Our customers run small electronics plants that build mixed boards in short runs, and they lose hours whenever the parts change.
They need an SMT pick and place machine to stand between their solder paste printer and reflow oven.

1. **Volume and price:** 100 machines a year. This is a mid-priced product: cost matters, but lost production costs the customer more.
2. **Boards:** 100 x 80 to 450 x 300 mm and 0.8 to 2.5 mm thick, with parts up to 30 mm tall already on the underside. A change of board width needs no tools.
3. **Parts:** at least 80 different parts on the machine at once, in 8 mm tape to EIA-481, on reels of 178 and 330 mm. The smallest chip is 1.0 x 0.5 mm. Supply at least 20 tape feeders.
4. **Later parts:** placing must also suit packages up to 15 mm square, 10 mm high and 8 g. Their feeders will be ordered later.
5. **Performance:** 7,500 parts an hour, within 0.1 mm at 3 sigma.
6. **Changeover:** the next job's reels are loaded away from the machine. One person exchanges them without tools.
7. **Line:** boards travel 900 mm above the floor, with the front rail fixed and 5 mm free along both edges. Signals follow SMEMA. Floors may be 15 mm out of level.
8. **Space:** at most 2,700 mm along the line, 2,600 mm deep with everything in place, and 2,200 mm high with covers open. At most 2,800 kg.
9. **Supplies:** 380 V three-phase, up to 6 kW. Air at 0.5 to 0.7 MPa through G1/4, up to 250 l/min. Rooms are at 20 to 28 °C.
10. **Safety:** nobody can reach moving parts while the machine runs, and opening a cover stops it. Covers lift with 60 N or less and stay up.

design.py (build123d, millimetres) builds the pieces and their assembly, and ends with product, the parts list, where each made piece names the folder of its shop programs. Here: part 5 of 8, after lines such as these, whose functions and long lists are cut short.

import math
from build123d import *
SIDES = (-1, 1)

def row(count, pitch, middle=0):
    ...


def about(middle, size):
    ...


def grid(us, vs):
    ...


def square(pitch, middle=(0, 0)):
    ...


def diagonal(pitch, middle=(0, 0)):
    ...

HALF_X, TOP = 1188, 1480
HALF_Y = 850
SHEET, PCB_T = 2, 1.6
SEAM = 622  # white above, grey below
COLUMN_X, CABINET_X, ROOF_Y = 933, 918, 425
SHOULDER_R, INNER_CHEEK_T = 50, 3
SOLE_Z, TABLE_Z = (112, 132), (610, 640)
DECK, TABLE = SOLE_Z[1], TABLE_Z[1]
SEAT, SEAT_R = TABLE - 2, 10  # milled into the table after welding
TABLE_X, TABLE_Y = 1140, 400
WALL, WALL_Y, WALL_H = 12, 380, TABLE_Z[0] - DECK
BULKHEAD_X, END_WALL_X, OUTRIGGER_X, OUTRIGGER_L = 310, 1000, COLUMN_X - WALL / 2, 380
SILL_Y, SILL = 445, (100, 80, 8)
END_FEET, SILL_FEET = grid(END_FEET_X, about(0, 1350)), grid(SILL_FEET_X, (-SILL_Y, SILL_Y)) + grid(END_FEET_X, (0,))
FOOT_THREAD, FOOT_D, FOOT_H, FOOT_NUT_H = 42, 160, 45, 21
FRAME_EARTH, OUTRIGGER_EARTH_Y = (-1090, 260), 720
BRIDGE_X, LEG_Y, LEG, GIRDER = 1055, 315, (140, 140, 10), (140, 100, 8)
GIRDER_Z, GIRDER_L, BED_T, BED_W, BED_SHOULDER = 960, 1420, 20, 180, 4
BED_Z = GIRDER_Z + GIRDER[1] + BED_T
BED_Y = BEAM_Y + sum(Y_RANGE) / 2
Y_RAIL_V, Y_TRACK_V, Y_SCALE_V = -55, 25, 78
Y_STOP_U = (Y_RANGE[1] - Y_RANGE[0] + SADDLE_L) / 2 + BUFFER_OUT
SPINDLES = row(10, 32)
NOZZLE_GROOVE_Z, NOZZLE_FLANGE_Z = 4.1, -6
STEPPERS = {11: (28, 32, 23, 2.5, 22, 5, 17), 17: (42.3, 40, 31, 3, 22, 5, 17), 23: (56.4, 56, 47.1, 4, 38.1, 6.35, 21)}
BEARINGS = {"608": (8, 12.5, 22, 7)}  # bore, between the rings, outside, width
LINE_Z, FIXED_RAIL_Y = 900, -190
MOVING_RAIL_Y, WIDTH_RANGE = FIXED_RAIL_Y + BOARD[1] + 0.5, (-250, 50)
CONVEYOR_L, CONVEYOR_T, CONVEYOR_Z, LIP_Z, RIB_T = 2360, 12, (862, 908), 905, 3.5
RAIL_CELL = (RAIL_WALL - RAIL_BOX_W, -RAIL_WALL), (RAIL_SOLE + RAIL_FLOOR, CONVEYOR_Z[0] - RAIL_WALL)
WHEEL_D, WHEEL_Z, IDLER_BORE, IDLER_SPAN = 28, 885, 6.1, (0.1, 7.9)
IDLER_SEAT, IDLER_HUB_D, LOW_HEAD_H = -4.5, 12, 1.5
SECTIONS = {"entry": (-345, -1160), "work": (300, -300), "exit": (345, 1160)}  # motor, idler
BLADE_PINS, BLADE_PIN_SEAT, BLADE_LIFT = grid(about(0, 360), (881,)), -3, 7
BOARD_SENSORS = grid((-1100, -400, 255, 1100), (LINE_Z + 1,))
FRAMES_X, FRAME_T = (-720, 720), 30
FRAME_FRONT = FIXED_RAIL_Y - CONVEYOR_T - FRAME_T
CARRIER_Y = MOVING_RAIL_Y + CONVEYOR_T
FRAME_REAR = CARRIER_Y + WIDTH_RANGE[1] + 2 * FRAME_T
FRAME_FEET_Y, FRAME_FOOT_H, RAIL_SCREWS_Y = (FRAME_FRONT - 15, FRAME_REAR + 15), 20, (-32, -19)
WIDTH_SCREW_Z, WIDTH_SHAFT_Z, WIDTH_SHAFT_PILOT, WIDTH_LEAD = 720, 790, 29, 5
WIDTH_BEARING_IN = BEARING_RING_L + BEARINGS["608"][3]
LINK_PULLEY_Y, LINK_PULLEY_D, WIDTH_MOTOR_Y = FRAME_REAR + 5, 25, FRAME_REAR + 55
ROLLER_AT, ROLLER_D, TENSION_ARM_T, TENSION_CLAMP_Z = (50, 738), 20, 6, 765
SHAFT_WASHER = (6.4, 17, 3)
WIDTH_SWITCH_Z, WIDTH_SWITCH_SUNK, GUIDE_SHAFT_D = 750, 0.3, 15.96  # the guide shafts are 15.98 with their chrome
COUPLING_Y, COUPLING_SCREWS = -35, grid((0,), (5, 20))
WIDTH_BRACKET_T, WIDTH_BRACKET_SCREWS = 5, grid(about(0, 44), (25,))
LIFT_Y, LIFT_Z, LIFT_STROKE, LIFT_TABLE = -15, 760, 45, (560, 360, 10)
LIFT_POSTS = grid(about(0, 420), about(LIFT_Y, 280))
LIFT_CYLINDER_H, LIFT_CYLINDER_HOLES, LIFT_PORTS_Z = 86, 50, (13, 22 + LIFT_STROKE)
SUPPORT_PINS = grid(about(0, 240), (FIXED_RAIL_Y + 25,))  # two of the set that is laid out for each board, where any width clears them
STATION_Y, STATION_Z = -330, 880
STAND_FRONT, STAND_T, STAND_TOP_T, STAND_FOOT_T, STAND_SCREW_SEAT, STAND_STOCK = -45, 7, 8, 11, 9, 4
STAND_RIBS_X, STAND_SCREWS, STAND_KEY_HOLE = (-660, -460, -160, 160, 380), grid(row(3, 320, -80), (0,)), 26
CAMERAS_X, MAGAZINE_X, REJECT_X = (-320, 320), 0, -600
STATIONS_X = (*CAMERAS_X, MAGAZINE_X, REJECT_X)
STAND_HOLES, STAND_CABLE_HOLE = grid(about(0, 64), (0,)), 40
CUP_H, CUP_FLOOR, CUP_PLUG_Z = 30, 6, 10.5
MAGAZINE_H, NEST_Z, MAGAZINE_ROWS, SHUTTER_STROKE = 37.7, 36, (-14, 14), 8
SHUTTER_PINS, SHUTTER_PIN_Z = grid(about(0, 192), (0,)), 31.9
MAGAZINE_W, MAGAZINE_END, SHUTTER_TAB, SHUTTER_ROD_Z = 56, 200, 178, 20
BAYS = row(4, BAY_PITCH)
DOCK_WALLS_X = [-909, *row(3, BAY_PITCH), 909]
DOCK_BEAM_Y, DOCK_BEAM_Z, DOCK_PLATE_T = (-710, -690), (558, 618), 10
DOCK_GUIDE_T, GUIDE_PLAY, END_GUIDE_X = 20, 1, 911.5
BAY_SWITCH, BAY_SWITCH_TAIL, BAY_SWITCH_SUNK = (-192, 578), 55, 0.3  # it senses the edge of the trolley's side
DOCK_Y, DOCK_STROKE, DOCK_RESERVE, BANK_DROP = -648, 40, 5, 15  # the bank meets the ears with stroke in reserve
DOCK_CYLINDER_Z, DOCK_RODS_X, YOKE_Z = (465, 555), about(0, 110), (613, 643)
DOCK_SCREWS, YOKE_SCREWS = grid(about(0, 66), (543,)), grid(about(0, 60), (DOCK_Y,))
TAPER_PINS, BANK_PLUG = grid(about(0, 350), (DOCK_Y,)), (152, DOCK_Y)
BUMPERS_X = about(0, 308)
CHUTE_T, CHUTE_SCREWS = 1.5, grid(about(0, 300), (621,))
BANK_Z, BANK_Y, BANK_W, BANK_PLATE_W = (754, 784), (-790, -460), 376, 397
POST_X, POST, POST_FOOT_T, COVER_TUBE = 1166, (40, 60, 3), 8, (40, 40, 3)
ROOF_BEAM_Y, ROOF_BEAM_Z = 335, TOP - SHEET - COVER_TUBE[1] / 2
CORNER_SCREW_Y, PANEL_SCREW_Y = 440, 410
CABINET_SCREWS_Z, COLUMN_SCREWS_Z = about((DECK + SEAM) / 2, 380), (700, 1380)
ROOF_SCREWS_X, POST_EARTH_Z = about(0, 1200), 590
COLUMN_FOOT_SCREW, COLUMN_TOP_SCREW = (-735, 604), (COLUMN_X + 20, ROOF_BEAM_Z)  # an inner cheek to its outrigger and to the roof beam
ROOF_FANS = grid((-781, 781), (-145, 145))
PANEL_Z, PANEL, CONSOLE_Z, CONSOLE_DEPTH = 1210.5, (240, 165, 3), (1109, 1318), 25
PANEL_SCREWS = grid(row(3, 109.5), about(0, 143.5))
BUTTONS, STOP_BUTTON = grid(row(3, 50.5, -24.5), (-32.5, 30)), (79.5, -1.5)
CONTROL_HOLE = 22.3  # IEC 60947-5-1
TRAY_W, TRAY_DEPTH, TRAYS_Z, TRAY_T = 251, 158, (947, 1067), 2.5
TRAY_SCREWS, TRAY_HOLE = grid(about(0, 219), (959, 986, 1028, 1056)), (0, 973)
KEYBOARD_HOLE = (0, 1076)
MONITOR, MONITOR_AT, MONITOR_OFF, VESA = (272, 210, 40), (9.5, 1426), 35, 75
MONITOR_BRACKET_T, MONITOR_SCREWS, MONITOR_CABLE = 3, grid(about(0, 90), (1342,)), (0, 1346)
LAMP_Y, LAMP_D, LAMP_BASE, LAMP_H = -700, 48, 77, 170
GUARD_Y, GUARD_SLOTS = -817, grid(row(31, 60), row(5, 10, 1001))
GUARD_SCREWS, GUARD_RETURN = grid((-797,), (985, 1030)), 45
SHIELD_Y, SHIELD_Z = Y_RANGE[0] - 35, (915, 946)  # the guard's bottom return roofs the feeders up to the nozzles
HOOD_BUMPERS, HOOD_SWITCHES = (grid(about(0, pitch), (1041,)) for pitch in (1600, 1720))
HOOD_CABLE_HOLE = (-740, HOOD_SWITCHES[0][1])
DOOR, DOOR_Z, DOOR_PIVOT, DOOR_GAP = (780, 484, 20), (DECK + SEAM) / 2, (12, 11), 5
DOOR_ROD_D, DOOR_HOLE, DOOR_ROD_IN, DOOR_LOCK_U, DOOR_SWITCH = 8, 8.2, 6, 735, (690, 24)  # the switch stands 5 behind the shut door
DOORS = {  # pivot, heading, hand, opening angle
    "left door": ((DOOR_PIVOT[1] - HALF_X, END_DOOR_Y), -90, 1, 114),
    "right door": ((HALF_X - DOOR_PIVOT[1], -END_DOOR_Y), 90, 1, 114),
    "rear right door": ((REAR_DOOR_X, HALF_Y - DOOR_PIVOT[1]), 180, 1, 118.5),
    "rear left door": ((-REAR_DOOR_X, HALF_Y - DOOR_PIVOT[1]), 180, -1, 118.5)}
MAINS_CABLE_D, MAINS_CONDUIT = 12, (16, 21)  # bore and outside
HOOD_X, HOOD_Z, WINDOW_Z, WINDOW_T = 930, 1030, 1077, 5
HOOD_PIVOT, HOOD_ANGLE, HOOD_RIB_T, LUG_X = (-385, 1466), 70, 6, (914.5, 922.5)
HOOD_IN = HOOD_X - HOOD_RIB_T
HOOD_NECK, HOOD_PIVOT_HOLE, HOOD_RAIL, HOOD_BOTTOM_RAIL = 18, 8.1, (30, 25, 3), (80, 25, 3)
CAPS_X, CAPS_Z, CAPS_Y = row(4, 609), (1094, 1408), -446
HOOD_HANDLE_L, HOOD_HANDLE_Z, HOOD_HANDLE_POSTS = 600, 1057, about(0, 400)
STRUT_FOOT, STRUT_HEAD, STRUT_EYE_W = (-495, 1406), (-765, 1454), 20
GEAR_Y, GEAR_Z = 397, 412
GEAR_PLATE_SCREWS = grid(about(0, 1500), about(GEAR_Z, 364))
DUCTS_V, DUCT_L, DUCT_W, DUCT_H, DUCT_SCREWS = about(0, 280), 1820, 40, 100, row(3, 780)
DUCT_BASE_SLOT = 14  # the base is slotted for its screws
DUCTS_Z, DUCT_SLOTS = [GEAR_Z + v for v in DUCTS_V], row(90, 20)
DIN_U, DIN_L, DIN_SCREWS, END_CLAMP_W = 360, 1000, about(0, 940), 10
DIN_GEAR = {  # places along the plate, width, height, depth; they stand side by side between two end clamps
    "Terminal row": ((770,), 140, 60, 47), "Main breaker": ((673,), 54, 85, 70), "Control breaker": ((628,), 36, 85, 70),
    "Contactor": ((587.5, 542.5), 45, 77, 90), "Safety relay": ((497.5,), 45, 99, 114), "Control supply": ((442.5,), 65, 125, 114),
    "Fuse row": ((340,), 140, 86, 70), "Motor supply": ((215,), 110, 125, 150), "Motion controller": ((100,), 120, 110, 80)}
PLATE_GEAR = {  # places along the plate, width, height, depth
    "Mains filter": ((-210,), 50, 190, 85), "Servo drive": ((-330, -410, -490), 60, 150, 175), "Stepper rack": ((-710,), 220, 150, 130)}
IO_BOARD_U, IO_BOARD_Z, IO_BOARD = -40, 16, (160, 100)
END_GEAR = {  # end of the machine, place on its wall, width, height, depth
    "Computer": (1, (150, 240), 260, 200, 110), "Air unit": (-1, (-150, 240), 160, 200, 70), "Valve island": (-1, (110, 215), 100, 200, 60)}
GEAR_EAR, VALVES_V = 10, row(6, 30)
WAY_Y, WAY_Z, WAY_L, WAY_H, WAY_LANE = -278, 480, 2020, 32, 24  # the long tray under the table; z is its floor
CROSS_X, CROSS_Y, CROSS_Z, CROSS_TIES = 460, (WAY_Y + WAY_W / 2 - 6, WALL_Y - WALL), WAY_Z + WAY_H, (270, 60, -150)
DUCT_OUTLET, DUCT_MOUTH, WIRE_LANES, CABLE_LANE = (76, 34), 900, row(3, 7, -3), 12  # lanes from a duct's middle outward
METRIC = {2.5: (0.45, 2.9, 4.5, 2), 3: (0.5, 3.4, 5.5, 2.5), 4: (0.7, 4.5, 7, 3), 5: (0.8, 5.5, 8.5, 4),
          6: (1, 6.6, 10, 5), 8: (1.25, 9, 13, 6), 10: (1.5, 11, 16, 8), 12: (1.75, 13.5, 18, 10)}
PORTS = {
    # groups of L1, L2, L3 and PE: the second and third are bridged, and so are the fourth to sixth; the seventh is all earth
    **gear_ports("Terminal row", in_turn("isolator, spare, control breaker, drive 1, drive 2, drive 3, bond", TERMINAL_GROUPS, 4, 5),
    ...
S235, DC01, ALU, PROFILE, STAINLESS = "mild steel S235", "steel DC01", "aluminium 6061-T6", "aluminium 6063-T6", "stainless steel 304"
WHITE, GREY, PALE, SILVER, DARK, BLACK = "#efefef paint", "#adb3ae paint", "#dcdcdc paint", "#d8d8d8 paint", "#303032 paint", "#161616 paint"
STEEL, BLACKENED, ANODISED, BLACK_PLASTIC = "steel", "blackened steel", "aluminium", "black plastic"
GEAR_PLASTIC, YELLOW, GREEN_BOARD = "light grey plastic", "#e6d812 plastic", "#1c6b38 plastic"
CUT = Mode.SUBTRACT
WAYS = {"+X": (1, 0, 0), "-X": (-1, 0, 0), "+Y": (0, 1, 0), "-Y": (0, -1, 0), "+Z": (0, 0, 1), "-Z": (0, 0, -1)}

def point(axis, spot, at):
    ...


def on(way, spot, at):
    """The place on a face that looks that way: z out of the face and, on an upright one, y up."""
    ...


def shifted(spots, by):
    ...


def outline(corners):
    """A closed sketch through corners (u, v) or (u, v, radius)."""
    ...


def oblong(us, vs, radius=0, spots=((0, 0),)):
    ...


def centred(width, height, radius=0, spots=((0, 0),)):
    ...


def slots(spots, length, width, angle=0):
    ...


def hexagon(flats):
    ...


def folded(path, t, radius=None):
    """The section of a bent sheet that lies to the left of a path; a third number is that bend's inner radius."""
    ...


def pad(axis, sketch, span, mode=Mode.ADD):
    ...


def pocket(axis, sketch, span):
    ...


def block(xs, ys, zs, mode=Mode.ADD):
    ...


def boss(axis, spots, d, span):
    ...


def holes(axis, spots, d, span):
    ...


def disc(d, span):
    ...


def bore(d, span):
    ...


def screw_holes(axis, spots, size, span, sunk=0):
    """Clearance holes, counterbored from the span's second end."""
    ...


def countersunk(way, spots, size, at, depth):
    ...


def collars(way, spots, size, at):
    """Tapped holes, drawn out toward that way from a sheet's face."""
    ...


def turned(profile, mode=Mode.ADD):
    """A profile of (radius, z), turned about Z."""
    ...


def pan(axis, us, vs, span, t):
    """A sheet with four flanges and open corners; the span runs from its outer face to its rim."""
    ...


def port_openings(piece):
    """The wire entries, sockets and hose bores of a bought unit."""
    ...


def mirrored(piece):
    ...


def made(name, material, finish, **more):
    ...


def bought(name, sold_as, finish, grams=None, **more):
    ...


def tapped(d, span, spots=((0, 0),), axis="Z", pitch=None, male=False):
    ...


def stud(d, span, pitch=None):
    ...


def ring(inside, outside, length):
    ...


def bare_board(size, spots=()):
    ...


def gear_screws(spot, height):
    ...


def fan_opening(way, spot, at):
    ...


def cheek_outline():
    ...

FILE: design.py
@made("Inner cheek", DC01, WHITE)
def make_inner_cheek():
    """Thicker than the other covers: it takes the guard's screws and the gas spring, whose push its arm leads back into the roof beam."""
    t, (y, z), (x, top) = INNER_CHEEK_T, COLUMN_FOOT_SCREW, COLUMN_TOP_SCREW
    span, beam, (low, high), screw = about(0, t), -ROOF_BEAM_Y - COVER_TUBE[0] / 2, about(top, 32), x - COLUMN_X - t / 2
    with BuildPart() as part:
        pad("X", cheek_outline(), span)
        pad("X", oblong(about(y, 40), (z - 14, SEAM + 10), 5), span)
        pad("X", outline([(-ROOF_Y - 5, 1395), (beam - 35, 1395, 10), (beam - 12, low - 8, 5), (beam - 12, high), (beam - 18, high), (beam - 18, top - 5, 5), (-ROOF_Y - 5, top - 5)]), span)
        pad("Z", folded([(span[1], beam - 14), (span[1], beam - t), (screw + 12, beam - t)], t), (low, high))
        screw_holes("Y", [(screw, top)], 5, (beam - t, beam))
        holes("X", [COLUMN_FOOT_SCREW], 6, span)
        pocket("X", oblong((-700, 0), (1040, 1375), 20), span)  # the beam passes
        holes("X", [STRUT_FOOT], 8, span)
        holes("X", GUARD_SCREWS, 5, span)
        holes("X", [HOOD_CABLE_HOLE], 30, span)
    return part.part


@made("Left inner cheek", DC01, WHITE)
def make_left_inner_cheek():
    return mirrored(make_inner_cheek())


@made("Strut boss", S235, WHITE)
def make_strut_boss():
    return ring(6, 20, COLUMN_X - HOOD_IN)


@made("Side panel", DC01, WHITE)
def make_side_panel():
    face = (HALF_X - SHEET, HALF_X)
    with BuildPart() as part:
        pad("Y", folded([(HALF_X, SEAM), (HALF_X, TOP), (COLUMN_X, TOP)], SHEET), about(0, 2 * ROOF_Y - 1))
        block(face, about(0, DOOR[0] + 10), (SEAM, SEAM + 5), CUT)
        pad("Y", folded([(HALF_X - 28, SEAM), (HALF_X, SEAM), (HALF_X, SEAM + 10)], SHEET), about(0, DOOR[0] + 5))
        pocket("X", oblong(about(0, 50 - 2 * FIXED_RAIL_Y), about(LINE_Z, 80), 8), face)  # board opening
        screw_holes("X", grid((-PANEL_SCREW_Y, PANEL_SCREW_Y), COLUMN_SCREWS_Z), 5, face)
        holes("Z", [DOORS["right door"][0]], DOOR_HOLE, (SEAM, SEAM + SHEET))
    return part.part


@made("Roof", DC01, WHITE)
def make_roof():
    span = (TOP - SHEET, TOP)
    with BuildPart() as part:
        pad("X", folded([(ROOF_Y, TOP - 20), (ROOF_Y, TOP), (-ROOF_Y, TOP), (-ROOF_Y, TOP - 20)], SHEET), about(0, 2 * LUG_X[1] - 4))
        block(about(0, 2 * COLUMN_X - 3), about(0, 2 * ROOF_Y - 4 * SHEET), span)
        countersunk("+Z", grid(ROOF_SCREWS_X, (-ROOF_BEAM_Y, ROOF_BEAM_Y)), 3, TOP, SHEET)
        for spot in ROOF_FANS:
            fan_opening("+Z", spot, TOP)
    return part.part


@made("Guard", DC01, BLACK)
def make_guard():
    """Its returns at top and bottom make a channel of it: 100 N in the middle bend it 0.9."""
    face, x = (GUARD_Y, GUARD_Y + SHEET), COLUMN_X
    with BuildPart() as part:
        pad("Z", folded([(-x, GUARD_Y + 32), (-x, GUARD_Y), (x, GUARD_Y), (x, GUARD_Y + 32)], SHEET), (966, 1055))
        pad("X", folded([(GUARD_Y + GUARD_RETURN, 1063), (GUARD_Y, 1063), (GUARD_Y, 960), (GUARD_Y + 14, SHIELD_Z[1]), *grid((SHIELD_Y,), SHIELD_Z[::-1])], SHEET), about(0, 2 * HOOD_IN - 4))
        screw_holes("X", GUARD_SCREWS, 5, (-x, x))
        holes("Y", HOOD_SWITCHES, 12, face)  # M12 x 1
        pocket("Y", slots(GUARD_SLOTS, 51, 5), face)
    return part.part


@bought("Hood bumper", "FOOT 10x3", "black rubber")
def make_hood_bumper():
    with BuildPart() as part:
        turned([(0, -3), (4.2, -3), (5, 0), (0, 0)])
    return part.part


@bought("Hood switch", "inductive safety switch M12, two channels, 24 V", YELLOW, 30, threads=stud(12, (0, -3.5), 1))
def make_hood_switch():
    with BuildPart() as part:
        disc(12, (-3.5, 40))
        pad("Z", hexagon(17), (0, 4))
    return part.part


# ---------------------------------------------------------------- Hood
@made("Hood rib", "aluminium 5083", SILVER)
def make_hood_rib():
    """Its gooseneck swings clear under the roof's edge."""
    (y, z), front, top, span = HOOD_PIVOT, WINDOW_T - HALF_Y, TOP - WINDOW_T, about(0, HOOD_RIB_T)
    near, far = about(y, HOOD_NECK)
    with BuildPart() as part:
        pad("X", outline([(front, HOOD_Z), (front, top, SHOULDER_R - WINDOW_T), (y - 46, top), (y - 46, z - 46, 30), (near, z - 46, 5), (near, z + 9, 8),
                          (far, z + 9, 8), (far, z - 66, 20), (y - 66, z - 66, 28), (y - 66, top - 40, 5), (front + 40, top - 40, 20),
                          (front + 40, HOOD_Z + 45), (front + 25, HOOD_Z + 30), (front + 25, HOOD_Z)]), span)
        holes("X", [HOOD_PIVOT], HOOD_PIVOT_HOLE, span)
        holes("X", [STRUT_HEAD], 6, span)
    return part.part


def hood_tube(section, low):
    """Its face for the window lies on z = 0."""
    height, depth, wall = section
    pad("X", oblong((low, low + height), (-depth, 0), 1), (-HOOD_IN, HOOD_IN))
    pocket("X", oblong((low + wall, low + height - wall), (wall - depth, -wall)), (-HOOD_IN, HOOD_IN))
    holes("Z", grid(CAPS_X, (0,)), 6, (-depth, 0))  # M6 through both walls


@made("Hood rail", PROFILE, SILVER)
def make_hood_rail():
    with BuildPart() as part:
        hood_tube(HOOD_RAIL, -HOOD_RAIL[0] / 2)
    return part.part


@made("Hood bottom rail", PROFILE, SILVER)
def make_hood_bottom_rail():
    low, posts = HOOD_Z - CAPS_Z[0], grid(HOOD_HANDLE_POSTS, (HOOD_HANDLE_Z - CAPS_Z[0],))
    with BuildPart() as part:
        hood_tube(HOOD_BOTTOM_RAIL, low)
        screw_holes("Z", posts, 6, (0, -25), 22)
    return part.part


@made("Window", "acrylic", "#232323 plastic")
def make_window():
    with BuildPart() as part:
        pad("X", folded([(-ROOF_Y - 3, TOP), (-HALF_Y, TOP, SHOULDER_R - WINDOW_T), (-HALF_Y, WINDOW_Z)], WINDOW_T), (-HOOD_X, HOOD_X))
        holes("Y", grid(CAPS_X, CAPS_Z), 9, (-HALF_Y, WINDOW_T - HALF_Y))
        holes("Z", grid(CAPS_X, (CAPS_Y,)), 9, (TOP - WINDOW_T, TOP))
    return part.part


@bought("Window cap", "stainless glazing cap screw 30 x 6, M6 x 30", "stainless steel", 39, threads=stud(6, (0, -30)))
def make_window_cap():
    with BuildPart() as part:
        turned([(0, -30), (3, -30), (3, 0), (15, 0), (15, 5), (14, 6), (0, 6)])
    return part.part


@made("Hood strip", "acrylic", "#00a6e6 plastic")
def make_hood_strip():
    half = [(HOOD_X, 0), (HOOD_X, 43.5), (HOOD_HANDLE_L / 2 + 45, 43.5), (HOOD_HANDLE_L / 2, 11)]
    with BuildPart() as part:
        pad("Z", outline(half + [(-x, y) for x, y in reversed(half)]), (0, WINDOW_T))
    return part.part


@bought("Hood handle", "aluminium bar handle 600, posts at 400, M6", "#ececec paint", 560, threads=tapped(6, (0, 14), grid(HOOD_HANDLE_POSTS, (0,))))
def make_hood_handle():
    posts = grid(HOOD_HANDLE_POSTS, (0,))
    with BuildPart() as part:
        pad("X", oblong(about(0, 30), (38, 48), 2), about(0, HOOD_HANDLE_L))
        pad("Z", centred(20, 20, 2, posts), (0, 38))
        holes("Z", posts, 6, (0, 14))
    return part.part


def strut_length(angle):
    arm = Vector(STRUT_HEAD) - Vector(HOOD_PIVOT)
    return (Vector(HOOD_PIVOT) + arm.rotate(Axis.Z, -angle) - Vector(STRUT_FOOT)).length


GAS_SPRING = "gas spring 18/8, 415 long, 250 N"
STRUT_PISTON = (40, 50)
STRUT_STROKE = strut_length(HOOD_ANGLE) - strut_length(0)


def strut_eye(z):
    boss("X", [(0, z)], 16, about(0, STRUT_EYE_W - 0.4))
    holes("X", [(0, z)], 8.1, about(0, STRUT_EYE_W))


@bought("Gas spring tube", GAS_SPRING, BLACK, 170)
def make_gas_spring_tube():
    end = STRUT_PISTON[1] + STRUT_STROKE
    with BuildPart() as part:
        disc(8, (0, 16))
        disc(18, (16, end + 25))
        strut_eye(0)
        bore(15.1, (STRUT_PISTON[0] - 5, end + 0.05))
        bore(8.1, (end, end + 25))
    return part.part


@bought("Gas spring rod", GAS_SPRING, "chrome", 100)
def make_gas_spring_rod():
    with BuildPart() as part:
        disc(15, STRUT_PISTON)
        disc(8, (STRUT_PISTON[1], strut_length(0)))
        strut_eye(strut_length(0))
    return part.part


# ---------------------------------------------------------------- Controls
@made("Console", DC01, WHITE)
def make_console():
    span = (CONSOLE_DEPTH - SHEET, CONSOLE_DEPTH)
    with BuildPart() as part:
        pan("Z", about(0, TRAY_W), [z - PANEL_Z for z in CONSOLE_Z], (CONSOLE_DEPTH, 0), SHEET)
        pocket("Z", centred(200, 120, 8), span)
        collars("-Z", PANEL_SCREWS, 4, span[0])
    return part.part


@made("Button plate", "aluminium 5052-H32", "#1e1f26 paint")
def make_button_plate():
    width, height, t = PANEL
    with BuildPart() as part:
        pad("Z", centred(width, height, 4), (0, t))
        holes("Z", BUTTONS + [STOP_BUTTON], CONTROL_HOLE, (0, t))
        screw_holes("Z", PANEL_SCREWS, 4, (0, t))
    return part.part


@bought("Push button", "stainless push button 22, 24 V", "stainless steel", 30, threads=stud(22, (0, -14), 1))
def make_push_button():
    with BuildPart() as part:
        turned([(0, -34), (9, -34), (9, -14), (11, -14), (11, 0), (12.5, 0), (12.5, 1), (10.5, 2.5), (9, 2.5), (9, 1), (8, 1), (8, 3, 1), (0, 3)])
        port_openings("Push button")
    return part.part


def lock_nut(d):
    with BuildPart() as part:
        pad("Z", hexagon(d + 5), (0, 4))
        bore(d, (0, 4))
    return part.part


@bought("Panel nut", "panel nut M22 x 1", "nickel", 7, threads=tapped(22, (0, 4), pitch=1))
def make_panel_nut():
    return lock_nut(22)


STOP_SWITCH = "emergency stop switch 22 with shroud, latching, two channels"


@bought("Stop shroud", STOP_SWITCH, YELLOW, 70, threads=stud(22, (0, -14), 1))
def make_stop_shroud():
    with BuildPart() as part:
        disc(86, (0, 30))
        block(about(0, 66), about(0, 90), (0, 30), Mode.INTERSECT)
        bore(60, (3, 30))
        block(about(0, 70), about(0, 36), (14, 30), CUT)
        disc(26, (3, 14))
        disc(22, (-14, 0))
        disc(20, (-45, -14))
        bore(12.1, (-10, 14))
        bore(16.1, (-15, -6))
        port_openings("Stop shroud")
    return part.part


@bought("Stop button", STOP_SWITCH, "#e8281a plastic", 15)
def make_stop_button():
    with BuildPart() as part:
        turned([(0, -10), (8, -10), (8, -6), (6, -6), (6, 19), (23, 19), (23, 30, 4), (10, 34, 20), (0, 34)])
    return part.part


@made("Tray back", DC01, "#525252 paint")
def make_tray_back():
    with BuildPart() as part:
        pad("Z", oblong(about(0, TRAY_W), (TRAYS_Z[0] - 2, TRAYS_Z[1] + 12), 2), (0, TRAY_T))
        screw_holes("Z", TRAY_SCREWS, 4, (0, TRAY_T))
        holes("Z", [TRAY_HOLE], 22, (0, TRAY_T))
        pocket("Z", centred(26, 11, 2, [KEYBOARD_HOLE]), (0, TRAY_T))
    return part.part


@made("Tray", DC01, WHITE)
def make_tray():
    with BuildPart() as part:
        pan("Z", about(0, TRAY_W), (-TRAY_DEPTH, 10), (0, 12), TRAY_T)
        split(bisect_by=Plane.XZ)
    return part.part


@bought("Keyboard", "compact USB keyboard 244 x 120", "white plastic", 380)
def make_keyboard():
    with BuildPart() as part:
        pad("Z", centred(244, 120, 5), (0, 14))
        pad("Z", centred(16, 16, 0, grid(row(12, 19), row(4, 19, 10))), (14, 17))
        pad("Z", centred(130, 16, 0, [(0, -38)]), (14, 17))
    return part.part


@bought("Mouse", "flat USB mouse", GEAR_PLASTIC, 70)
def make_mouse():
    with BuildPart() as part:
        pad("Z", slots([(0, 0)], 100, 54, 90), (0, 20))
        fillet(part.edges().group_by(Axis.Z)[-1], 18)
    return part.part


@made("Monitor bracket", DC01, DARK)
def make_monitor_bracket():
    """A cranked plate from the column's face, z = 0, to the monitor's VESA 75 holes."""
    t, low = MONITOR_BRACKET_T, MONITOR_SCREWS[0][1] - 12
    with BuildPart() as part:
        pad("X", folded([(low, 0), (low + 42, 0), (low + 42, MONITOR_OFF - t), (MONITOR_AT[1] + 50, MONITOR_OFF - t)], t), about(0, 130))
        holes("Z", MONITOR_SCREWS, 5, (0, t))
        pocket("Z", slots([MONITOR_CABLE], 36, 14), (0, t))
        screw_holes("Z", [hole for side in SIDES for hole in square(VESA, (side * MONITOR_AT[0], MONITOR_AT[1]))], 4, (MONITOR_OFF - t, MONITOR_OFF))
    return part.part


SCREEN = "touch monitor 12.1 inch, USB-C 15 W"


@bought("Monitor", SCREEN, "#262626 plastic", 1700, threads=tapped(4, (0, 8), square(VESA)))
def make_monitor():
    width, height, depth = MONITOR
    with BuildPart() as part:
        pad("Z", centred(width, height, 2), (12, depth))
        pad("Z", centred(width - 50, height - 30, 8), (0, 12))
        pocket("Z", centred(width - 22, height - 22), (depth - 3, depth))
        holes("Z", square(VESA), 4, (0, 8))
        port_openings("Monitor")
    return part.part


@bought("Monitor screen", SCREEN, "#0873b0 plastic", 230)
def make_monitor_screen():
    width, height, depth = MONITOR
    with BuildPart() as part:
        pad("Z", centred(width - 22, height - 22), (depth - 3, depth - 1))
    return part.part


SIGNAL_LAMP = "three-colour signal lamp 48, 24 V 3 W"


@bought("Lamp base", SIGNAL_LAMP, "#d8d8d8 plastic", 110, threads=stud(22, (0, -14), 1))
def make_lamp_base():
    with BuildPart() as part:
        disc(22, (-14, 0))
        disc(LAMP_D, (0, LAMP_BASE))
        port_openings("Lamp base")
    return part.part


@bought("Lamp lens", SIGNAL_LAMP, "#00e000 plastic", 70)
def make_lamp_lens():
    with BuildPart() as part:
        disc(LAMP_D, (LAMP_BASE, LAMP_H))
        fillet(part.edges().sort_by(Axis.Z)[-1], 1.5)
    return part.part


# ---------------------------------------------------------------- Electrics and air
@made("Gear plate", "galvanised steel DX51D", "zinc steel")
def make_gear_plate():
    """A top-hat section with its face on z = 0."""
    back = WALL_Y - GEAR_Y + SHEET
    with BuildPart() as part:
        pad("X", folded([(194, back), (168, back), (168, 0), (-168, 0), (-168, back), (-194, back)], SHEET), (-880, 880))
        screw_holes("Z", shifted(GEAR_PLATE_SCREWS, (0, -GEAR_Z)), 6, (back - SHEET, back))
        pocket("Z", centred(*DUCT_OUTLET, 10, grid((-CROSS_X,), DUCTS_V)), (-SHEET, 0))
        collars("-Z", grid(DUCT_SCREWS, DUCTS_V) + [(DIN_U + u, 0) for u in DIN_SCREWS], 5, -SHEET)
        collars("-Z", [hole for places, _, height, _ in PLATE_GEAR.values() for u in places for hole in gear_screws((u, 0), height)], 5, -SHEET)
    return part.part


@bought("Wiring duct", "slotted wiring duct 40 x 100 x 1820", GEAR_PLASTIC, 950)
def make_wiring_duct():
    length = about(0, DUCT_L)
    with BuildPart() as part:
        block(length, about(0, DUCT_W), (0, DUCT_H))
        block(length, about(0, DUCT_W + 1.2), (DUCT_H - 2, DUCT_H))  # beads for the cover
        block(length, about(0, DUCT_W - 4), (2, DUCT_H), CUT)
        pocket("Z", centred(14, 2 * DUCT_W, 0, grid(DUCT_SLOTS, (0,))), (12, DUCT_H))
        pocket("Z", centred(*DUCT_OUTLET, 10, [(-CROSS_X, 0)]), (0, 2))
        pocket("Z", slots(grid(DUCT_SCREWS, (0,)), DUCT_BASE_SLOT, METRIC[5][1]), (0, 2))
    return part.part


@bought("Duct cover", "snap-on cover 40 x 1820 for wiring duct", GEAR_PLASTIC, 200, material="PVC")
def make_duct_cover():
    edge = DUCT_W / 2
    half = [(edge + 0.65, 0), (edge + 0.65, -2.05), (edge + 0.05, -2.05), (edge + 1, -5), (edge + 2, -5), (edge + 2, 1.5)]
    with BuildPart() as part:
        pad("X", outline(half + [(-v, z) for v, z in reversed(half)]), about(0, DUCT_L))
    return part.part


@bought("DIN rail", "top-hat rail EN 60715, 35 x 7.5 x 1000", "zinc steel", 340)
def make_din_rail():
    with BuildPart() as part:
        pad("X", folded([(-17.5, 6.5), (-13.5, 6.5), (-13.5, 0), (13.5, 0), (13.5, 6.5), (17.5, 6.5)], 1, 0.5), about(0, DIN_L))
        screw_holes("Z", grid(DIN_SCREWS, (0,)), 5, (0, 1))
    return part.part


def rail_claws(width):
    """They snap behind the lips of a 35 x 7.5 rail."""
    claw = [(17.6, 4), (17, 6.4), (17.6, 6.4), (17.6, 7.5)]
    pocket("X", outline(claw + [(-v, z) for v, z in reversed(claw)]), about(0, width))


def rail_gear(name):
    _, width, height, depth = DIN_GEAR[name]
    with BuildPart() as part:
        block(about(0, width), about(0, height), (4, 0.7 * depth))
        block(about(0, width), about(0, 0.55 * height), (0.7 * depth, depth))
        rail_claws(width)
        port_openings(name)
        screws = {(u + off, v - math.copysign(7, v), min(0.7 * terminals[1], 7))
                  for _, (u, v, level), _, *terminals in PORTS[name].values() if terminals and level > 0.7 * depth - 26 for off in row(*terminals)}
        for d in {d for *_, d in screws}:
            holes("Z", [(u, v) for u, v, size in screws if size == d], d, (0.7 * depth - 3, 0.7 * depth))
    return part.part


@bought("End clamp", "screw end clamp for top-hat rail 35", GEAR_PLASTIC, 15)
def make_end_clamp():
    with BuildPart() as part:
        pad("X", outline([(-25, 4), (25, 4), (25, 20), (12, 35), (-12, 35), (-25, 20)]), about(0, END_CLAMP_W))
        pocket("X", oblong(about(0, 35), (6.5, 7.5)) + oblong(about(0, 32), (4, 6.5)), about(0, END_CLAMP_W))
        bore(6, (28, 35))
    return part.part


@bought("Terminal row", "28 rail terminals 2.5 mm2 with bridges, ten of them earth", GEAR_PLASTIC, 260)
def make_terminal_row():
    return rail_gear("Terminal row")


@bought("Fuse row", "rail distributor 24 V with two feeds and ten fuses: 2 x 10 A, 2 x 8 A, 6.3 A, 2 x 4 A, 2 x 2 A, 1 A", "#d8781e plastic", 280)
def make_fuse_row():
    with BuildPart() as part:
        add(rail_gear("Fuse row"))
        pad("Z", centred(6, 20, 1, grid(row(10, 14), (0,))), (DIN_GEAR["Fuse row"][3], DIN_GEAR["Fuse row"][3] + 6))
    return part.part


def breaker(name):
    _, width, _, depth = DIN_GEAR[name]
    with BuildPart() as part:
        add(rail_gear(name))
        pad("X", outline([(-6, depth), (6, depth), (12, depth + 10), (7, depth + 12)]), about(0, width - 6))  # its lever, switched on
    return part.part


@bought("Main breaker", "circuit breaker C16, 3 poles, 400 V", "white plastic", 360)
def make_main_breaker():
    return breaker("Main breaker")


@bought("Control breaker", "circuit breaker C6, 2 poles, 400 V", "white plastic", 240)
def make_control_breaker():
    return breaker("Control breaker")


@bought("Contactor", "contactor 18 A, 3 poles and mirror contact, coil 24 V", GEAR_PLASTIC, 490)
def make_contactor():
    return rail_gear("Contactor")


@bought("Safety relay", "safety relay with nine two-channel inputs, an instant output and outputs delayed 0.3 s, 24 V", YELLOW, 280)
def make_safety_relay():
    return rail_gear("Safety relay")


@bought("Control supply", "rail power supply 24 V 480 W, two-phase input", ANODISED, 1300)
def make_control_supply():
    return rail_gear("Control supply")


@bought("Motor supply", "rail power supply 24 V 960 W, three-phase input", ANODISED, 2400)
def make_motor_supply():
    return rail_gear("Motor supply")


@bought("Motion controller", "field-bus motion controller, 24 V 15 W", BLACK_PLASTIC, 700)
def make_motion_controller():
    return rail_gear("Motion controller")


def gear_ears(width, height):
    pad("Z", centred(width, height + 4 * GEAR_EAR, 3), (0, 3))
    screw_holes("Z", gear_screws((0, 0), height), 5, (0, 3))

def plate_gear(name, ribs):
    width, height, depth = {**PLATE_GEAR, **END_GEAR}[name][-3:]
    with BuildPart() as part:
        gear_ears(width, height)
        pad("Z", centred(width, height), (3, depth - 8))
        pad("Z", centred(width / ribs / 2, height - 30, 0, grid(row(ribs, width / ribs), (0,))), (depth - 8, depth))
        port_openings(name)
    return part.part


@bought("Mains filter", "three-phase mains filter 400 V 16 A", ANODISED, 900)
def make_mains_filter():
    return plate_gear("Mains filter", 1)


@bought("Servo drive", "servo drive 380 V 1 kW with safe stop 1, safe torque off and dynamic brake", BLACK_PLASTIC, 1500)
def make_servo_drive():
    return plate_gear("Servo drive", 2)


@bought("Stepper rack", "rack of seven stepper drive cards, 24 V", ANODISED, 2100)
def make_stepper_rack():
    return plate_gear("Stepper rack", 7)


@bought("Computer", "industrial computer with camera ports, 24 V 90 W", BLACKENED, 4500)
def make_computer():
    return plate_gear("Computer", 16)


@bought("Valve island", "island of six solenoid valves with throttles, one with a pressure regulator, 24 V 6 W", GEAR_PLASTIC, 900)
def make_valve_island():
    width, height, depth = END_GEAR["Valve island"][2:]
    with BuildPart() as part:
        gear_ears(width - 40, height)
        pad("Z", centred(width - 40, height), (3, 28))
        pad("Z", centred(width, 22, 2, grid((0,), VALVES_V)), (28, depth))
        boss("Z", [(0, VALVES_V[1])], 18, (depth, depth + 22))  # it sets the lift table's pressure
        port_openings("Valve island")
    return part.part


@bought("Air unit", "filter-regulator G1/4 with dump valve, gauge and pressure switch", GEAR_PLASTIC, 1100)
def make_air_unit():
    width, height, depth = END_GEAR["Air unit"][2:]
    with BuildPart() as part:
        gear_ears(40, height)
        pad("Z", oblong(about(0, width), (0, 50), 4), (3, depth - 10))
        boss("Y", [(0, 33)], 40, (-90, 0))  # filter bowl
        boss("Y", grid((0, -55), (33,)), 32, (50, 90))  # knob and solenoid
        boss("Z", [(0, 25)], 42, (depth - 10, depth))  # gauge
        port_openings("Air unit")
    return part.part


@bought("Board carrier", "rail carrier for a board of 160 x 100", "#3c8a4c plastic", 90)
def make_board_carrier():
    (length, width), top = IO_BOARD, IO_BOARD_Z + PCB_T + 2
    with BuildPart() as part:
        block(about(0, length), about(0, width + 6), (4, top))
        block(about(0, length), about(0, width - 1.2), (10, top), CUT)
        block(about(0, length), about(0, width + 0.1), (IO_BOARD_Z, top - 1.9), CUT)
        rail_claws(length)
    return part.part


@made("Input board", "FR4", GREEN_BOARD)
def make_input_board():
    return bare_board(IO_BOARD)


@bought("Mains gland", "cable gland M25 x 1.5", BLACK_PLASTIC, 25, threads=stud(25, (0, -10), 1.5))
def make_mains_gland():
    with BuildPart() as part:
        turned([(0, -10), (12.5, -10), (12.5, 0), (15, 0), (15, 30, 6), (0, 30)])
        pad("Z", hexagon(33), (0, 6))
        bore(MAINS_CABLE_D, (-10, 30))
    return part.part


@bought("Gland nut", "lock nut M25 x 1.5", BLACK_PLASTIC, 4, threads=tapped(25, (0, 4), pitch=1.5))
def make_gland_nut():
    return lock_nut(25)


@bought("Air inlet", "bulkhead union G1/4, M22 x 1", "nickel", 60, threads=stud(22, (0, -20), 1) + tapped(13.16, (12, 0), pitch=1.337))
def make_air_inlet():
    with BuildPart() as part:
        disc(22, (-20, 0))
        pad("Z", hexagon(27), (0, 12))
        bore(13.16, (0, 12))
        bore(8, (-20, 0))
    return part.part


@bought("Line socket", "SMEMA socket, 14 poles", BLACK_PLASTIC, 20, threads=stud(22, (0, -16), 1))
def make_line_socket():
    with BuildPart() as part:
        disc(22, (-16, 0))
        disc(30, (0, 3))
        disc(24, (3, 16))
        bore(19, (5, 16))
    return part.part


# ---------------------------------------------------------------- Assembly
PLACES, BODIES = {}, {"frame": []}
JOINS, JOINTS, STOPS, DRIVES, COUPLES, FOLLOWERS, LOOPS, SPRINGS, TOOLS = ([] for _ in range(9))
SCREW_STANDARDS = {"Cap": ("ISO4762", BLACKENED), "Button": ("ISO7380", "zinc steel"), "Black button": ("ISO7380", BLACKENED),
                   "Flat": ("ISO10642", "zinc steel"), "Grey flat": ("ISO10642", GREY), "White flat": ("ISO10642", WHITE)}
HERE = Location()


def half_turn(side):
    return Rot(0, 0, 0 if side > 0 else 180)


def join(first, second, how):
    JOINS.extend([a, b, how] for a in listed(first) for b in listed(second))


def listed(names):
    return [names] if isinstance(names, str) else list(names)


def drive(joint, by, rated, peak, speed, **more):
    DRIVES.append({"joint": joint, "by": list(by), "rated": rated, "peak": peak, "speed": speed, "brake": False, **more})


def stop(joint, at, *between):
    STOPS.append({"joint": joint, "at": at, "between": between})


class Unit:
    """A sub-assembly: its place, the body that carries it, and its steps in order. Places and ways are given in its own frame."""

    def __init__(self, name, place=HERE, body="frame", steps=None):
        self.name, self.place, self.body, self.steps = name, place, body, [] if steps is None else steps

    def at(self, place=HERE, body=None):
        """The same work, seen from another place or carried by another body."""
        return Unit(self.name, self.place * place, body or self.body, self.steps)

    def aside(self, name, place=HERE, body=None):
        """A group that is built on the bench and then taken in."""
        return Unit(name, self.place * place, body or self.body)

    def point(self, local):
        return [round(v, 3) for v in (self.place * Pos(*local)).position]

    def way(self, local):
        return [round(v, 6) for v in (self.place * Pos(*WAYS.get(local, local))).position - self.place.position]

    def copy(self, piece, place=HERE, body=None):
        PLACES.setdefault(piece, []).append(self.place * place)
        name = f"{piece}-{len(PLACES[piece])}"
        BODIES.setdefault(body or self.body, []).append(name)
        return name

    def step(self, names, way, travel, **more):
        """way: the side that it comes from, or a list of moves from its place outward."""
        move = {"path": [self.way(leg) for leg in way]} if isinstance(way, list) else {"from": self.way(way), "travel": travel}
        self.steps.append({"put": list(names), **(move if self.steps else {}), **more})

    def put(self, piece, places=HERE, way="+Z", travel=60, body=None, **joins):
        names = [self.copy(piece, place, body) for place in (places if isinstance(places, list) else [places])]
        self.step(names, way, travel)
        for how, others in joins.items():
            join(names, others, how)
        return names if isinstance(places, list) else names[0]

    def put_unit(self, parts, way="+Z", travel=60):
        """The parts (piece, place, body) of one bought unit."""
        names = [self.copy(*part) for part in parts]
        self.step(names, way, travel)
        return names

    def lay(self, piece, place):
        name = self.copy(piece, place)
        self.steps.append({"put": [name], "in_place": "wound"})
        return name

    def screws(self, kind, size, way, spots, at, travel=None, **more):
        standard, finish = SCREW_STANDARDS[kind]
        bought(f"{kind} screw {size}", f"{standard} {size}", finish)
        names = [self.copy(f"{kind} screw {size}", on(way, spot, at)) for spot in spots]
        self.step(names, travel if isinstance(travel, list) else way, travel or int(size.split("x")[1]) + 10, **more)
        return names

    def earthing_screws(self, way, spots, at, path=None):
        return self.put("Earthing screw", [on(way, spot, at) for spot in spots], path or way, 20)

    def take(self, group, way="+Z", travel=100, **more):
        self.step(["@" + group.name], way, travel, **more)
        self.steps.insert(-1, {"group": group.name, "steps": group.steps})

    def joint(self, name, kind, at, axis, span=None, **more):
        """A joint on this unit's body; the body that it moves has the joint's name."""
        JOINTS.append({"name": name, "type": kind, "on": self.body, "moves": name, "at": self.point(at), "axis": self.way(axis), **({"range": span} if span else {}), **more})
        return name


def bridge_place(side, y=BED_Y, z=BED_Z):
    return Pos(side * BRIDGE_X, y, z) * Rot(0, 0, -90 * side)


def fit_base(machine):
    base = machine.aside("base")
    sole = base.put("Sole plate", Pos(0, 0, SOLE_Z[0]))
    cross = base.put("Bulkhead", [Pos(side * BULKHEAD_X, 0, DECK) for side in SIDES], weld=sole)
    cross += base.put("End wall", [Pos(x, 0, DECK) for x in (WALL - END_WALL_X, END_WALL_X)], weld=sole)
    tray = base.put("Long cable tray", Pos(0, WAY_Y, WAY_Z), "-Y", 200, weld=cross)
    walls = []
    for side in SIDES:
        half = base.at(half_turn(side))
        walls.append(half.put("Long wall" if side > 0 else "Front wall", Pos(0, WALL_Y, DECK), "+Y", weld=[sole, *cross]))
        half.put("Outrigger", [Pos(x, WALL_Y, DECK) for x in (-OUTRIGGER_X, OUTRIGGER_X)], "+Y", weld=[sole, walls[-1]])
        half.put("Sill", Pos(0, SILL_Y, DECK + SILL[1] / 2), weld=sole)
    base.put("Cross cable tray", Pos(CROSS_X, 0, CROSS_Z) * Rot(0, 0, 90), travel=150, weld=[tray, walls[1]])
    table = base.put("Table plate", Pos(0, 0, TABLE), weld=walls + cross)
    for side in SIDES:
        legs = base.put("Bridge leg", [Pos(side * BRIDGE_X, y, TABLE) for y in (-LEG_Y, LEG_Y)], weld=table)
        bridge = base.at(bridge_place(side))
        girder = bridge.put("Bridge girder", Pos(0, 0, -BED_T - GIRDER[1] / 2), weld=legs)
        bed = bridge.put("Rail bed", weld=girder)
        bridge.put("Y stop", [Pos(end * Y_STOP_U, Y_RAIL_V) * half_turn(end) for end in SIDES], weld=[bed, girder])
    dock_walls = base.put("Dock wall", [Pos(x, 0) for x in DOCK_WALLS_X], "-Y", weld=walls[0])
    beam = base.put("Dock beam", HERE, "-Y", weld=dock_walls)
    base.put("Dock plate", [Pos(x, 0) for x in BAYS], "+Y", weld=beam)
    for x, wall in zip(DOCK_WALLS_X, dock_walls):
        end = x in (DOCK_WALLS_X[0], DOCK_WALLS_X[-1])
        arm = base.at(Pos(math.copysign(END_GUIDE_X, x) if end else x, 0, SEAM))
        guide = arm.put("End guide" if end else "Dock guide", weld=[wall, table])
        arm.put(f"{'Right' if x > 0 else 'Left'} end post" if end else "Bay post", Pos(0, 0, -SEAM), weld=guide)
    base.put("Earth bolt", on("+Y", FRAME_EARTH, WALL_Y) * Rot(0, 0, -90), "+Y")
    for side in SIDES:
        base.at(half_turn(-side)).put("Earth bolt", on("-Y", (FRAME_EARTH[0], DOOR_Z), WALL_Y - WALL), "-Y")
    for side, way in ((1, "-X"), (-1, "+X")):
        base.put("Earth bolt", on(way, (OUTRIGGER_EARTH_Y, DOOR_Z), side * (OUTRIGGER_X - WALL / 2)), way)
    base.put("Sill foot", [Pos(*spot) for spot in SILL_FEET], "-Z", 50)
    for spot in END_FEET:
        base.put_unit([("Foot pad", Pos(*spot)), ("Foot stud", Pos(*spot, FOOT_H))], "-Z", 50)
    machine.take(base)


def fit_dock(machine, number):
    dock, lift = machine.at(Pos(BAYS[number - 1], 0)), f"dock lift {number}"
    chute = dock.aside(f"chute {number}")
    back = chute.put("Chute back")
    sides = [chute.put("Chute left side", HERE, "-X", weld=back), chute.put("Chute right side", HERE, "+X", weld=back)]
    chute.put("Chute front", HERE, "-Y", 200, weld=sides)
    dock.take(chute, [(0, -85, 0), (0, 0, -176), (0, -400, 0)])
    dock.screws("Button", "M5x10", "-Y", CHUTE_SCREWS, -TABLE_Y - CHUTE_T)
    dock.put("Dock bumper", [Pos(x, sum(DOCK_BEAM_Y) / 2, DOCK_BEAM_Z[0]) for x in BUMPERS_X], "-Z", 25)
    dock.put("Bay switch", on("+Y", BAY_SWITCH, DOCK_BEAM_Y[1]), "+Y", 30)
    cylinder = dock.put_unit([("Dock cylinder",), ("Dock ram", HERE, lift)], travel=180)
    dock.screws("Cap", "M8x20", "-Y", DOCK_SCREWS, DOCK_BEAM_Y[1])
    ram = dock.at(body=lift)
    yoke = ram.put("Lift yoke")
    ram.screws("Cap", "M8x35", "+Z", YOKE_SCREWS, YOKE_Z[1] - 9)
    ram.put("Taper pin", [Pos(*spot, BANK_Z[0]) for spot in TAPER_PINS], press=yoke)
    ram.put("Dock socket", Pos(*BANK_PLUG, BANK_Z[0]), "-Z", 45, snap=yoke)
    dock.joint(lift, "slide", (0, DOCK_Y, DOCK_CYLINDER_Z[1]), "+Z", (-DOCK_STROKE, 0))
    drive(lift, cylinder, 980, 1370, 50)  # at 0.5 and 0.7 MPa
    stop(lift, -DOCK_STROKE, *cylinder)


def fit_lift_table(machine):
    middle = Pos(0, LIFT_Y, SEAT)
    cylinder = machine.put_unit([("Lift cylinder", middle), ("Lift piston", middle, "table lift")])
    machine.screws("Cap", "M6x90", "+Z", diagonal(LIFT_CYLINDER_HOLES, (0, LIFT_Y)), SEAT + LIFT_CYLINDER_H - 8)
    machine.put("Lift post", [Pos(*spot, SEAT) for spot in LIFT_POSTS], press="Table plate-1")
    lift, top = machine.at(body="table lift"), LIFT_Z + LIFT_TABLE[2]
    table = lift.aside("lift table")
    plate = table.put("Lift table", Pos(0, LIFT_Y, LIFT_Z))
    table.put("Guide bush", [Pos(*spot, top) for spot in LIFT_POSTS], press=plate)
    lift.take(table)
    lift.screws("Flat", "M8x20", "+Z", [(0, LIFT_Y)], top)
    machine.joint("table lift", "slide", (0, LIFT_Y, LIFT_Z), "+Z", (0, LIFT_STROKE))
    drive("table lift", cylinder, 390, 980, 100)  # at the 0.2 MPa that its regulator is set to, and at the line's 0.5
    for end in (0, LIFT_STROKE):
        stop("table lift", end, *cylinder)
    TOOLS.append({"on": plate, "at": (0, LIFT_Y, top), "payload_kg": 3})


def conveyor_rail(machine, name, place, body):
    """A rail with its three belts and its clamp blade."""
    unit = machine.aside(f"{name} rail", place, body)
    unit.put("Conveyor rail")
    forward = "+Y" if name == "front" else "-Y"
    for section, (motor_x, idler_x) in SECTIONS.items():
        served = section if name == "front" else {"entry": "exit", "exit": "entry"}.get(section, section)
        driven, idle = f"{name} {served} belt", f"{name} {served} idler"
        motor_at, idler_at = on("+Y", (motor_x, WHEEL_Z), 0), on("+Y", (idler_x, WHEEL_Z), 0)
        flange = motor_at * Pos(0, 0, -CONVEYOR_T)
        motor = unit.put_unit([("Belt motor case", flange), ("Belt motor shaft", flange, driven)], "-Y")
        unit.screws("Cap", "M3x12", "+Y", diagonal(STEPPERS[17][2], (motor_x, WHEEL_Z)), -4)
        pulley = unit.put("Belt pulley", motor_at, "+Y", body=driven, press=motor[1])
        idler = unit.put("Belt idler", idler_at, "+Y", body=idle)
        unit.put("Low axle screw", idler_at * Pos(0, 0, IDLER_SEAT), "+Y")
        band = unit.lay("Work belt" if section == "work" else "Transfer belt", motor_at if motor_x > idler_x else idler_at)
        unit.joint(driven, "hinge", (motor_x, 0, WHEEL_Z), forward)
        unit.joint(idle, "hinge", (idler_x, 0, WHEEL_Z), forward)
        COUPLES.append({"follows": idle, "drive": driven, "between": [idler, pulley], "belt": band})
        drive(driven, motor, 0.3, 0.4, 2000)
    clamp = f"{name} clamp"
    blade = unit.put("Clamp blade", HERE, "+Y", body=clamp)
    pins = unit.put("Low axle screw", [on("+Y", spot, BLADE_PIN_SEAT) for spot in BLADE_PINS], "+Y")
    unit.joint(clamp, "slide", (0, RIB_T, WHEEL_Z), "+Z", (0, BLADE_LIFT))
    FOLLOWERS.append({"joint": clamp, "between": [blade, "Lift table-1"], "toward": -1})
    for end in (0, BLADE_LIFT):
        stop(clamp, end, blade, pins[0])
    return unit


def fit_tensioner(unit):
    face = FRAME_REAR + TENSION_ARM_T
    unit.put("Tension arm", Pos(0, FRAME_REAR), "+Y")
    unit.screws("Cap", "M6x20", "+Y", [(0, WIDTH_SHAFT_Z)], face)
    unit.screws("Cap", "M6x16", "+Y", [(0, TENSION_CLAMP_Z)], face)
    roller = unit.put("Tension roller", on("+Y", ROLLER_AT, face), "+Y", body="tension roller")
    unit.put("Axle screw", on("+Y", ROLLER_AT, face), "+Y")
    unit.joint("tension roller", "hinge", point("Y", ROLLER_AT, face), "+Y")
    return roller


def fit_conveyor(machine):
    rails = [conveyor_rail(machine, "front", Pos(0, FIXED_RAIL_Y), "frame"), conveyor_rail(machine, "rear", Pos(0, MOVING_RAIL_Y) * half_turn(-1), "width")]
    rails[0].put("Board sensor", [on("-Y", spot, -CONVEYOR_T) for spot in BOARD_SENSORS], "-Y")
    machine.joint("width", "slide", (0, CARRIER_Y, WIDTH_SHAFT_Z), "+Y", WIDTH_RANGE)
    axis, pulleys = (0, WIDTH_SCREW_Z), []
    for x, turning in zip(FRAMES_X, ("left width screw", "right width screw")):
        unit = machine.aside(turning.replace("screw", "unit"), Pos(x, 0))
        frame = unit.put("Conveyor frame")
        carrier = unit.aside(turning.replace("screw", "carrier"), body="width")
        plate = carrier.put("Rail carrier", Pos(0, CARRIER_Y))
        carrier.put("Guide bush", on("-Y", (0, WIDTH_SHAFT_Z), CARRIER_Y), "-Y", press=plate)
        nut = carrier.put("Width nut", on("-Y", axis, CARRIER_Y), "-Y")
        unit.take(carrier, "+X")
        unit.put("Width shaft", on("+Y", (0, WIDTH_SHAFT_Z), FRAME_FRONT), "-Y", 470)
        if x > 0:
            unit.put("Shaft washer", on("+Y", (0, WIDTH_SHAFT_Z), FRAME_REAR), "+Y")
            unit.screws("Cap", "M6x16", "+Y", [(0, WIDTH_SHAFT_Z)], FRAME_REAR + SHAFT_WASHER[2])
            unit.put("Width switch", on("+Y", (0, WIDTH_SWITCH_Z), FRAME_REAR), "+Y")
        else:
            roller = fit_tensioner(unit)
        screw = unit.put("Width screw", on("+Y", axis, FRAME_FRONT), "-Y", 520, turning)
        for way, y in (("-Y", FRAME_FRONT + WIDTH_BEARING_IN), ("+Y", FRAME_REAR - WIDTH_BEARING_IN)):
            _, inner = unit.put_unit([("Width bearing outer", on(way, axis, y)), ("Width bearing inner", on(way, axis, y), turning)], way)
            join(inner, screw, "press")
            unit.put("Bearing ring", on(way, axis, y) * Pos(0, 0, BEARINGS["608"][3]), way)
        pulleys.append(unit.put("Link pulley", on("+Y", axis, LINK_PULLEY_Y), "+Y", body=turning, press=screw))
        machine.take(unit, travel=300)
        for y in FRAME_FEET_Y:
            machine.screws("Cap", "M8x35", "+Z", [(x, y)], SEAT + FRAME_FOOT_H, 36)
        unit.joint(turning, "hinge", point("Y", axis, FRAME_REAR), "+Y")
        if x > 0:
            COUPLES.append({"follows": turning, "drive": "width", "ratio": -360 / WIDTH_LEAD, "between": [screw, nut], "unit": True})
    link = machine.lay("Link belt", on("+Y", (FRAMES_X[1], WIDTH_SCREW_Z), LINK_PULLEY_Y))
    COUPLES.append({"follows": "left width screw", "drive": turning, "between": pulleys, "belt": link})
    COUPLES.append({"follows": "tension roller", "drive": turning, "between": [roller, pulleys[1]], "belt": link, "crossed": True})
    end = machine.at(Pos(FRAMES_X[1], WIDTH_MOTOR_Y))
    end.put("Coupling", on("+Y", axis, COUPLING_Y), "+Y", body=turning)
    bracket = end.aside("width motor")
    bracket.put("Width motor bracket", Pos(0, 0, SEAT))
    motor = bracket.put_unit([("Width motor case", on("-Y", axis, 0)), ("Width motor shaft", on("-Y", axis, 0), turning)], "+Y")
    bracket.screws("Cap", "M4x10", "-Y", square(STEPPERS[23][2], axis), -WIDTH_BRACKET_T)
    end.take(bracket, [(0, 20, 0), (0, 0, 150)])
    end.screws("Cap", "M6x16", "+Z", WIDTH_BRACKET_SCREWS, SEAT + WIDTH_BRACKET_T)
    tips = zip(COUPLING_SCREWS, (BEARINGS["608"][0], STEPPERS[23][5]))
    end.put("Coupling screw", [Pos(0, COUPLING_Y + along, WIDTH_SCREW_Z + d / 2 + 6) for (_, along), d in tips], body=turning)
    drive("width", motor, 600, 1200, 50)
    for at in WIDTH_RANGE:
        stop("width", at, plate, frame)
    for rail, side in zip(rails, SIDES):
        machine.take(rail, [(0, 0, 30), (0, -side * 70, 0), (2500, 0, 0)])
        machine.at(rail.place, rail.body).screws("Cap", "M6x20", "+Z", grid(FRAMES_X, RAIL_SCREWS_Y), RAIL_CELL[1][0], 60)
    machine.put("Support pin", [Pos(*spot, LIFT_Z + LIFT_TABLE[2]) for spot in SUPPORT_PINS], travel=150, body="table lift", magnet="Lift table-1")


def fit_stations(machine):
    stands = {x: machine.at(Pos(x, STATION_Y, STATION_Z)) for x in STATIONS_X}
    machine.put("Station stand", Pos(0, STATION_Y, STATION_Z), travel=300)
    machine.screws("Cap", "M10x30", "+Z", shifted(STAND_SCREWS, (0, STATION_Y)), SEAT + STAND_SCREW_SEAT, 270)
    for x in CAMERAS_X:
        stands[x].put("Light cup", half_turn(-1))
        stands[x].put("Light board", Pos(0, 0, CUP_FLOOR) * half_turn(-1))
        stands[x].screws("Cap", "M4x16", "+Z", STAND_HOLES, CUP_FLOOR + PCB_T)
        stands[x].put("Part camera", HERE, "-Z", 20)
    stands[REJECT_X].put("Reject box")
    stands[REJECT_X].screws("Button", "M4x8", "+Z", STAND_HOLES, 1)
    stand, end = stands[MAGAZINE_X], on("+X", (0, SHUTTER_ROD_Z), MAGAZINE_END)
    magazine = stand.put("Nozzle magazine")
    stand.screws("Cap", "M4x25", "+Z", STAND_HOLES, 15, 50)
    for piece, x in zip(("Fine nozzle", "Large nozzle"), SPINDLES[4:]):
        stand.put(piece, Pos(x, MAGAZINE_ROWS[1], NEST_Z - NOZZLE_FLANGE_Z), rests=magazine)
    shutter = stand.put("Magazine shutter", body="shutter")
    pins = stand.put("Axle screw", [Pos(*spot, SHUTTER_PIN_Z) for spot in SHUTTER_PINS])
    cylinder = stand.put_unit([("Shutter cylinder", end), ("Shutter piston", end, "shutter")], "+X", 26)
    stand.joint("shutter", "slide", (0, 0, MAGAZINE_H), "-X", (0, SHUTTER_STROKE))
    drive("shutter", cylinder, 35, 50, 50)
    for at in (0, SHUTTER_STROKE):
        stop("shutter", at, shutter, pins[0])


def fit_guide(unit, axis, v, middle, blocks):
    """A rail with its blocks. The grease nipples face away from each other on Y, and away from the motor on X."""
    places = [Pos(middle + u, v) * half_turn(u if axis == "Y" else v) for u in blocks]
    unit.put_unit([(f"{axis} rail", Pos(0, v))] + [(f"{axis} block", place, f"{axis.lower()} axis") for place in places])
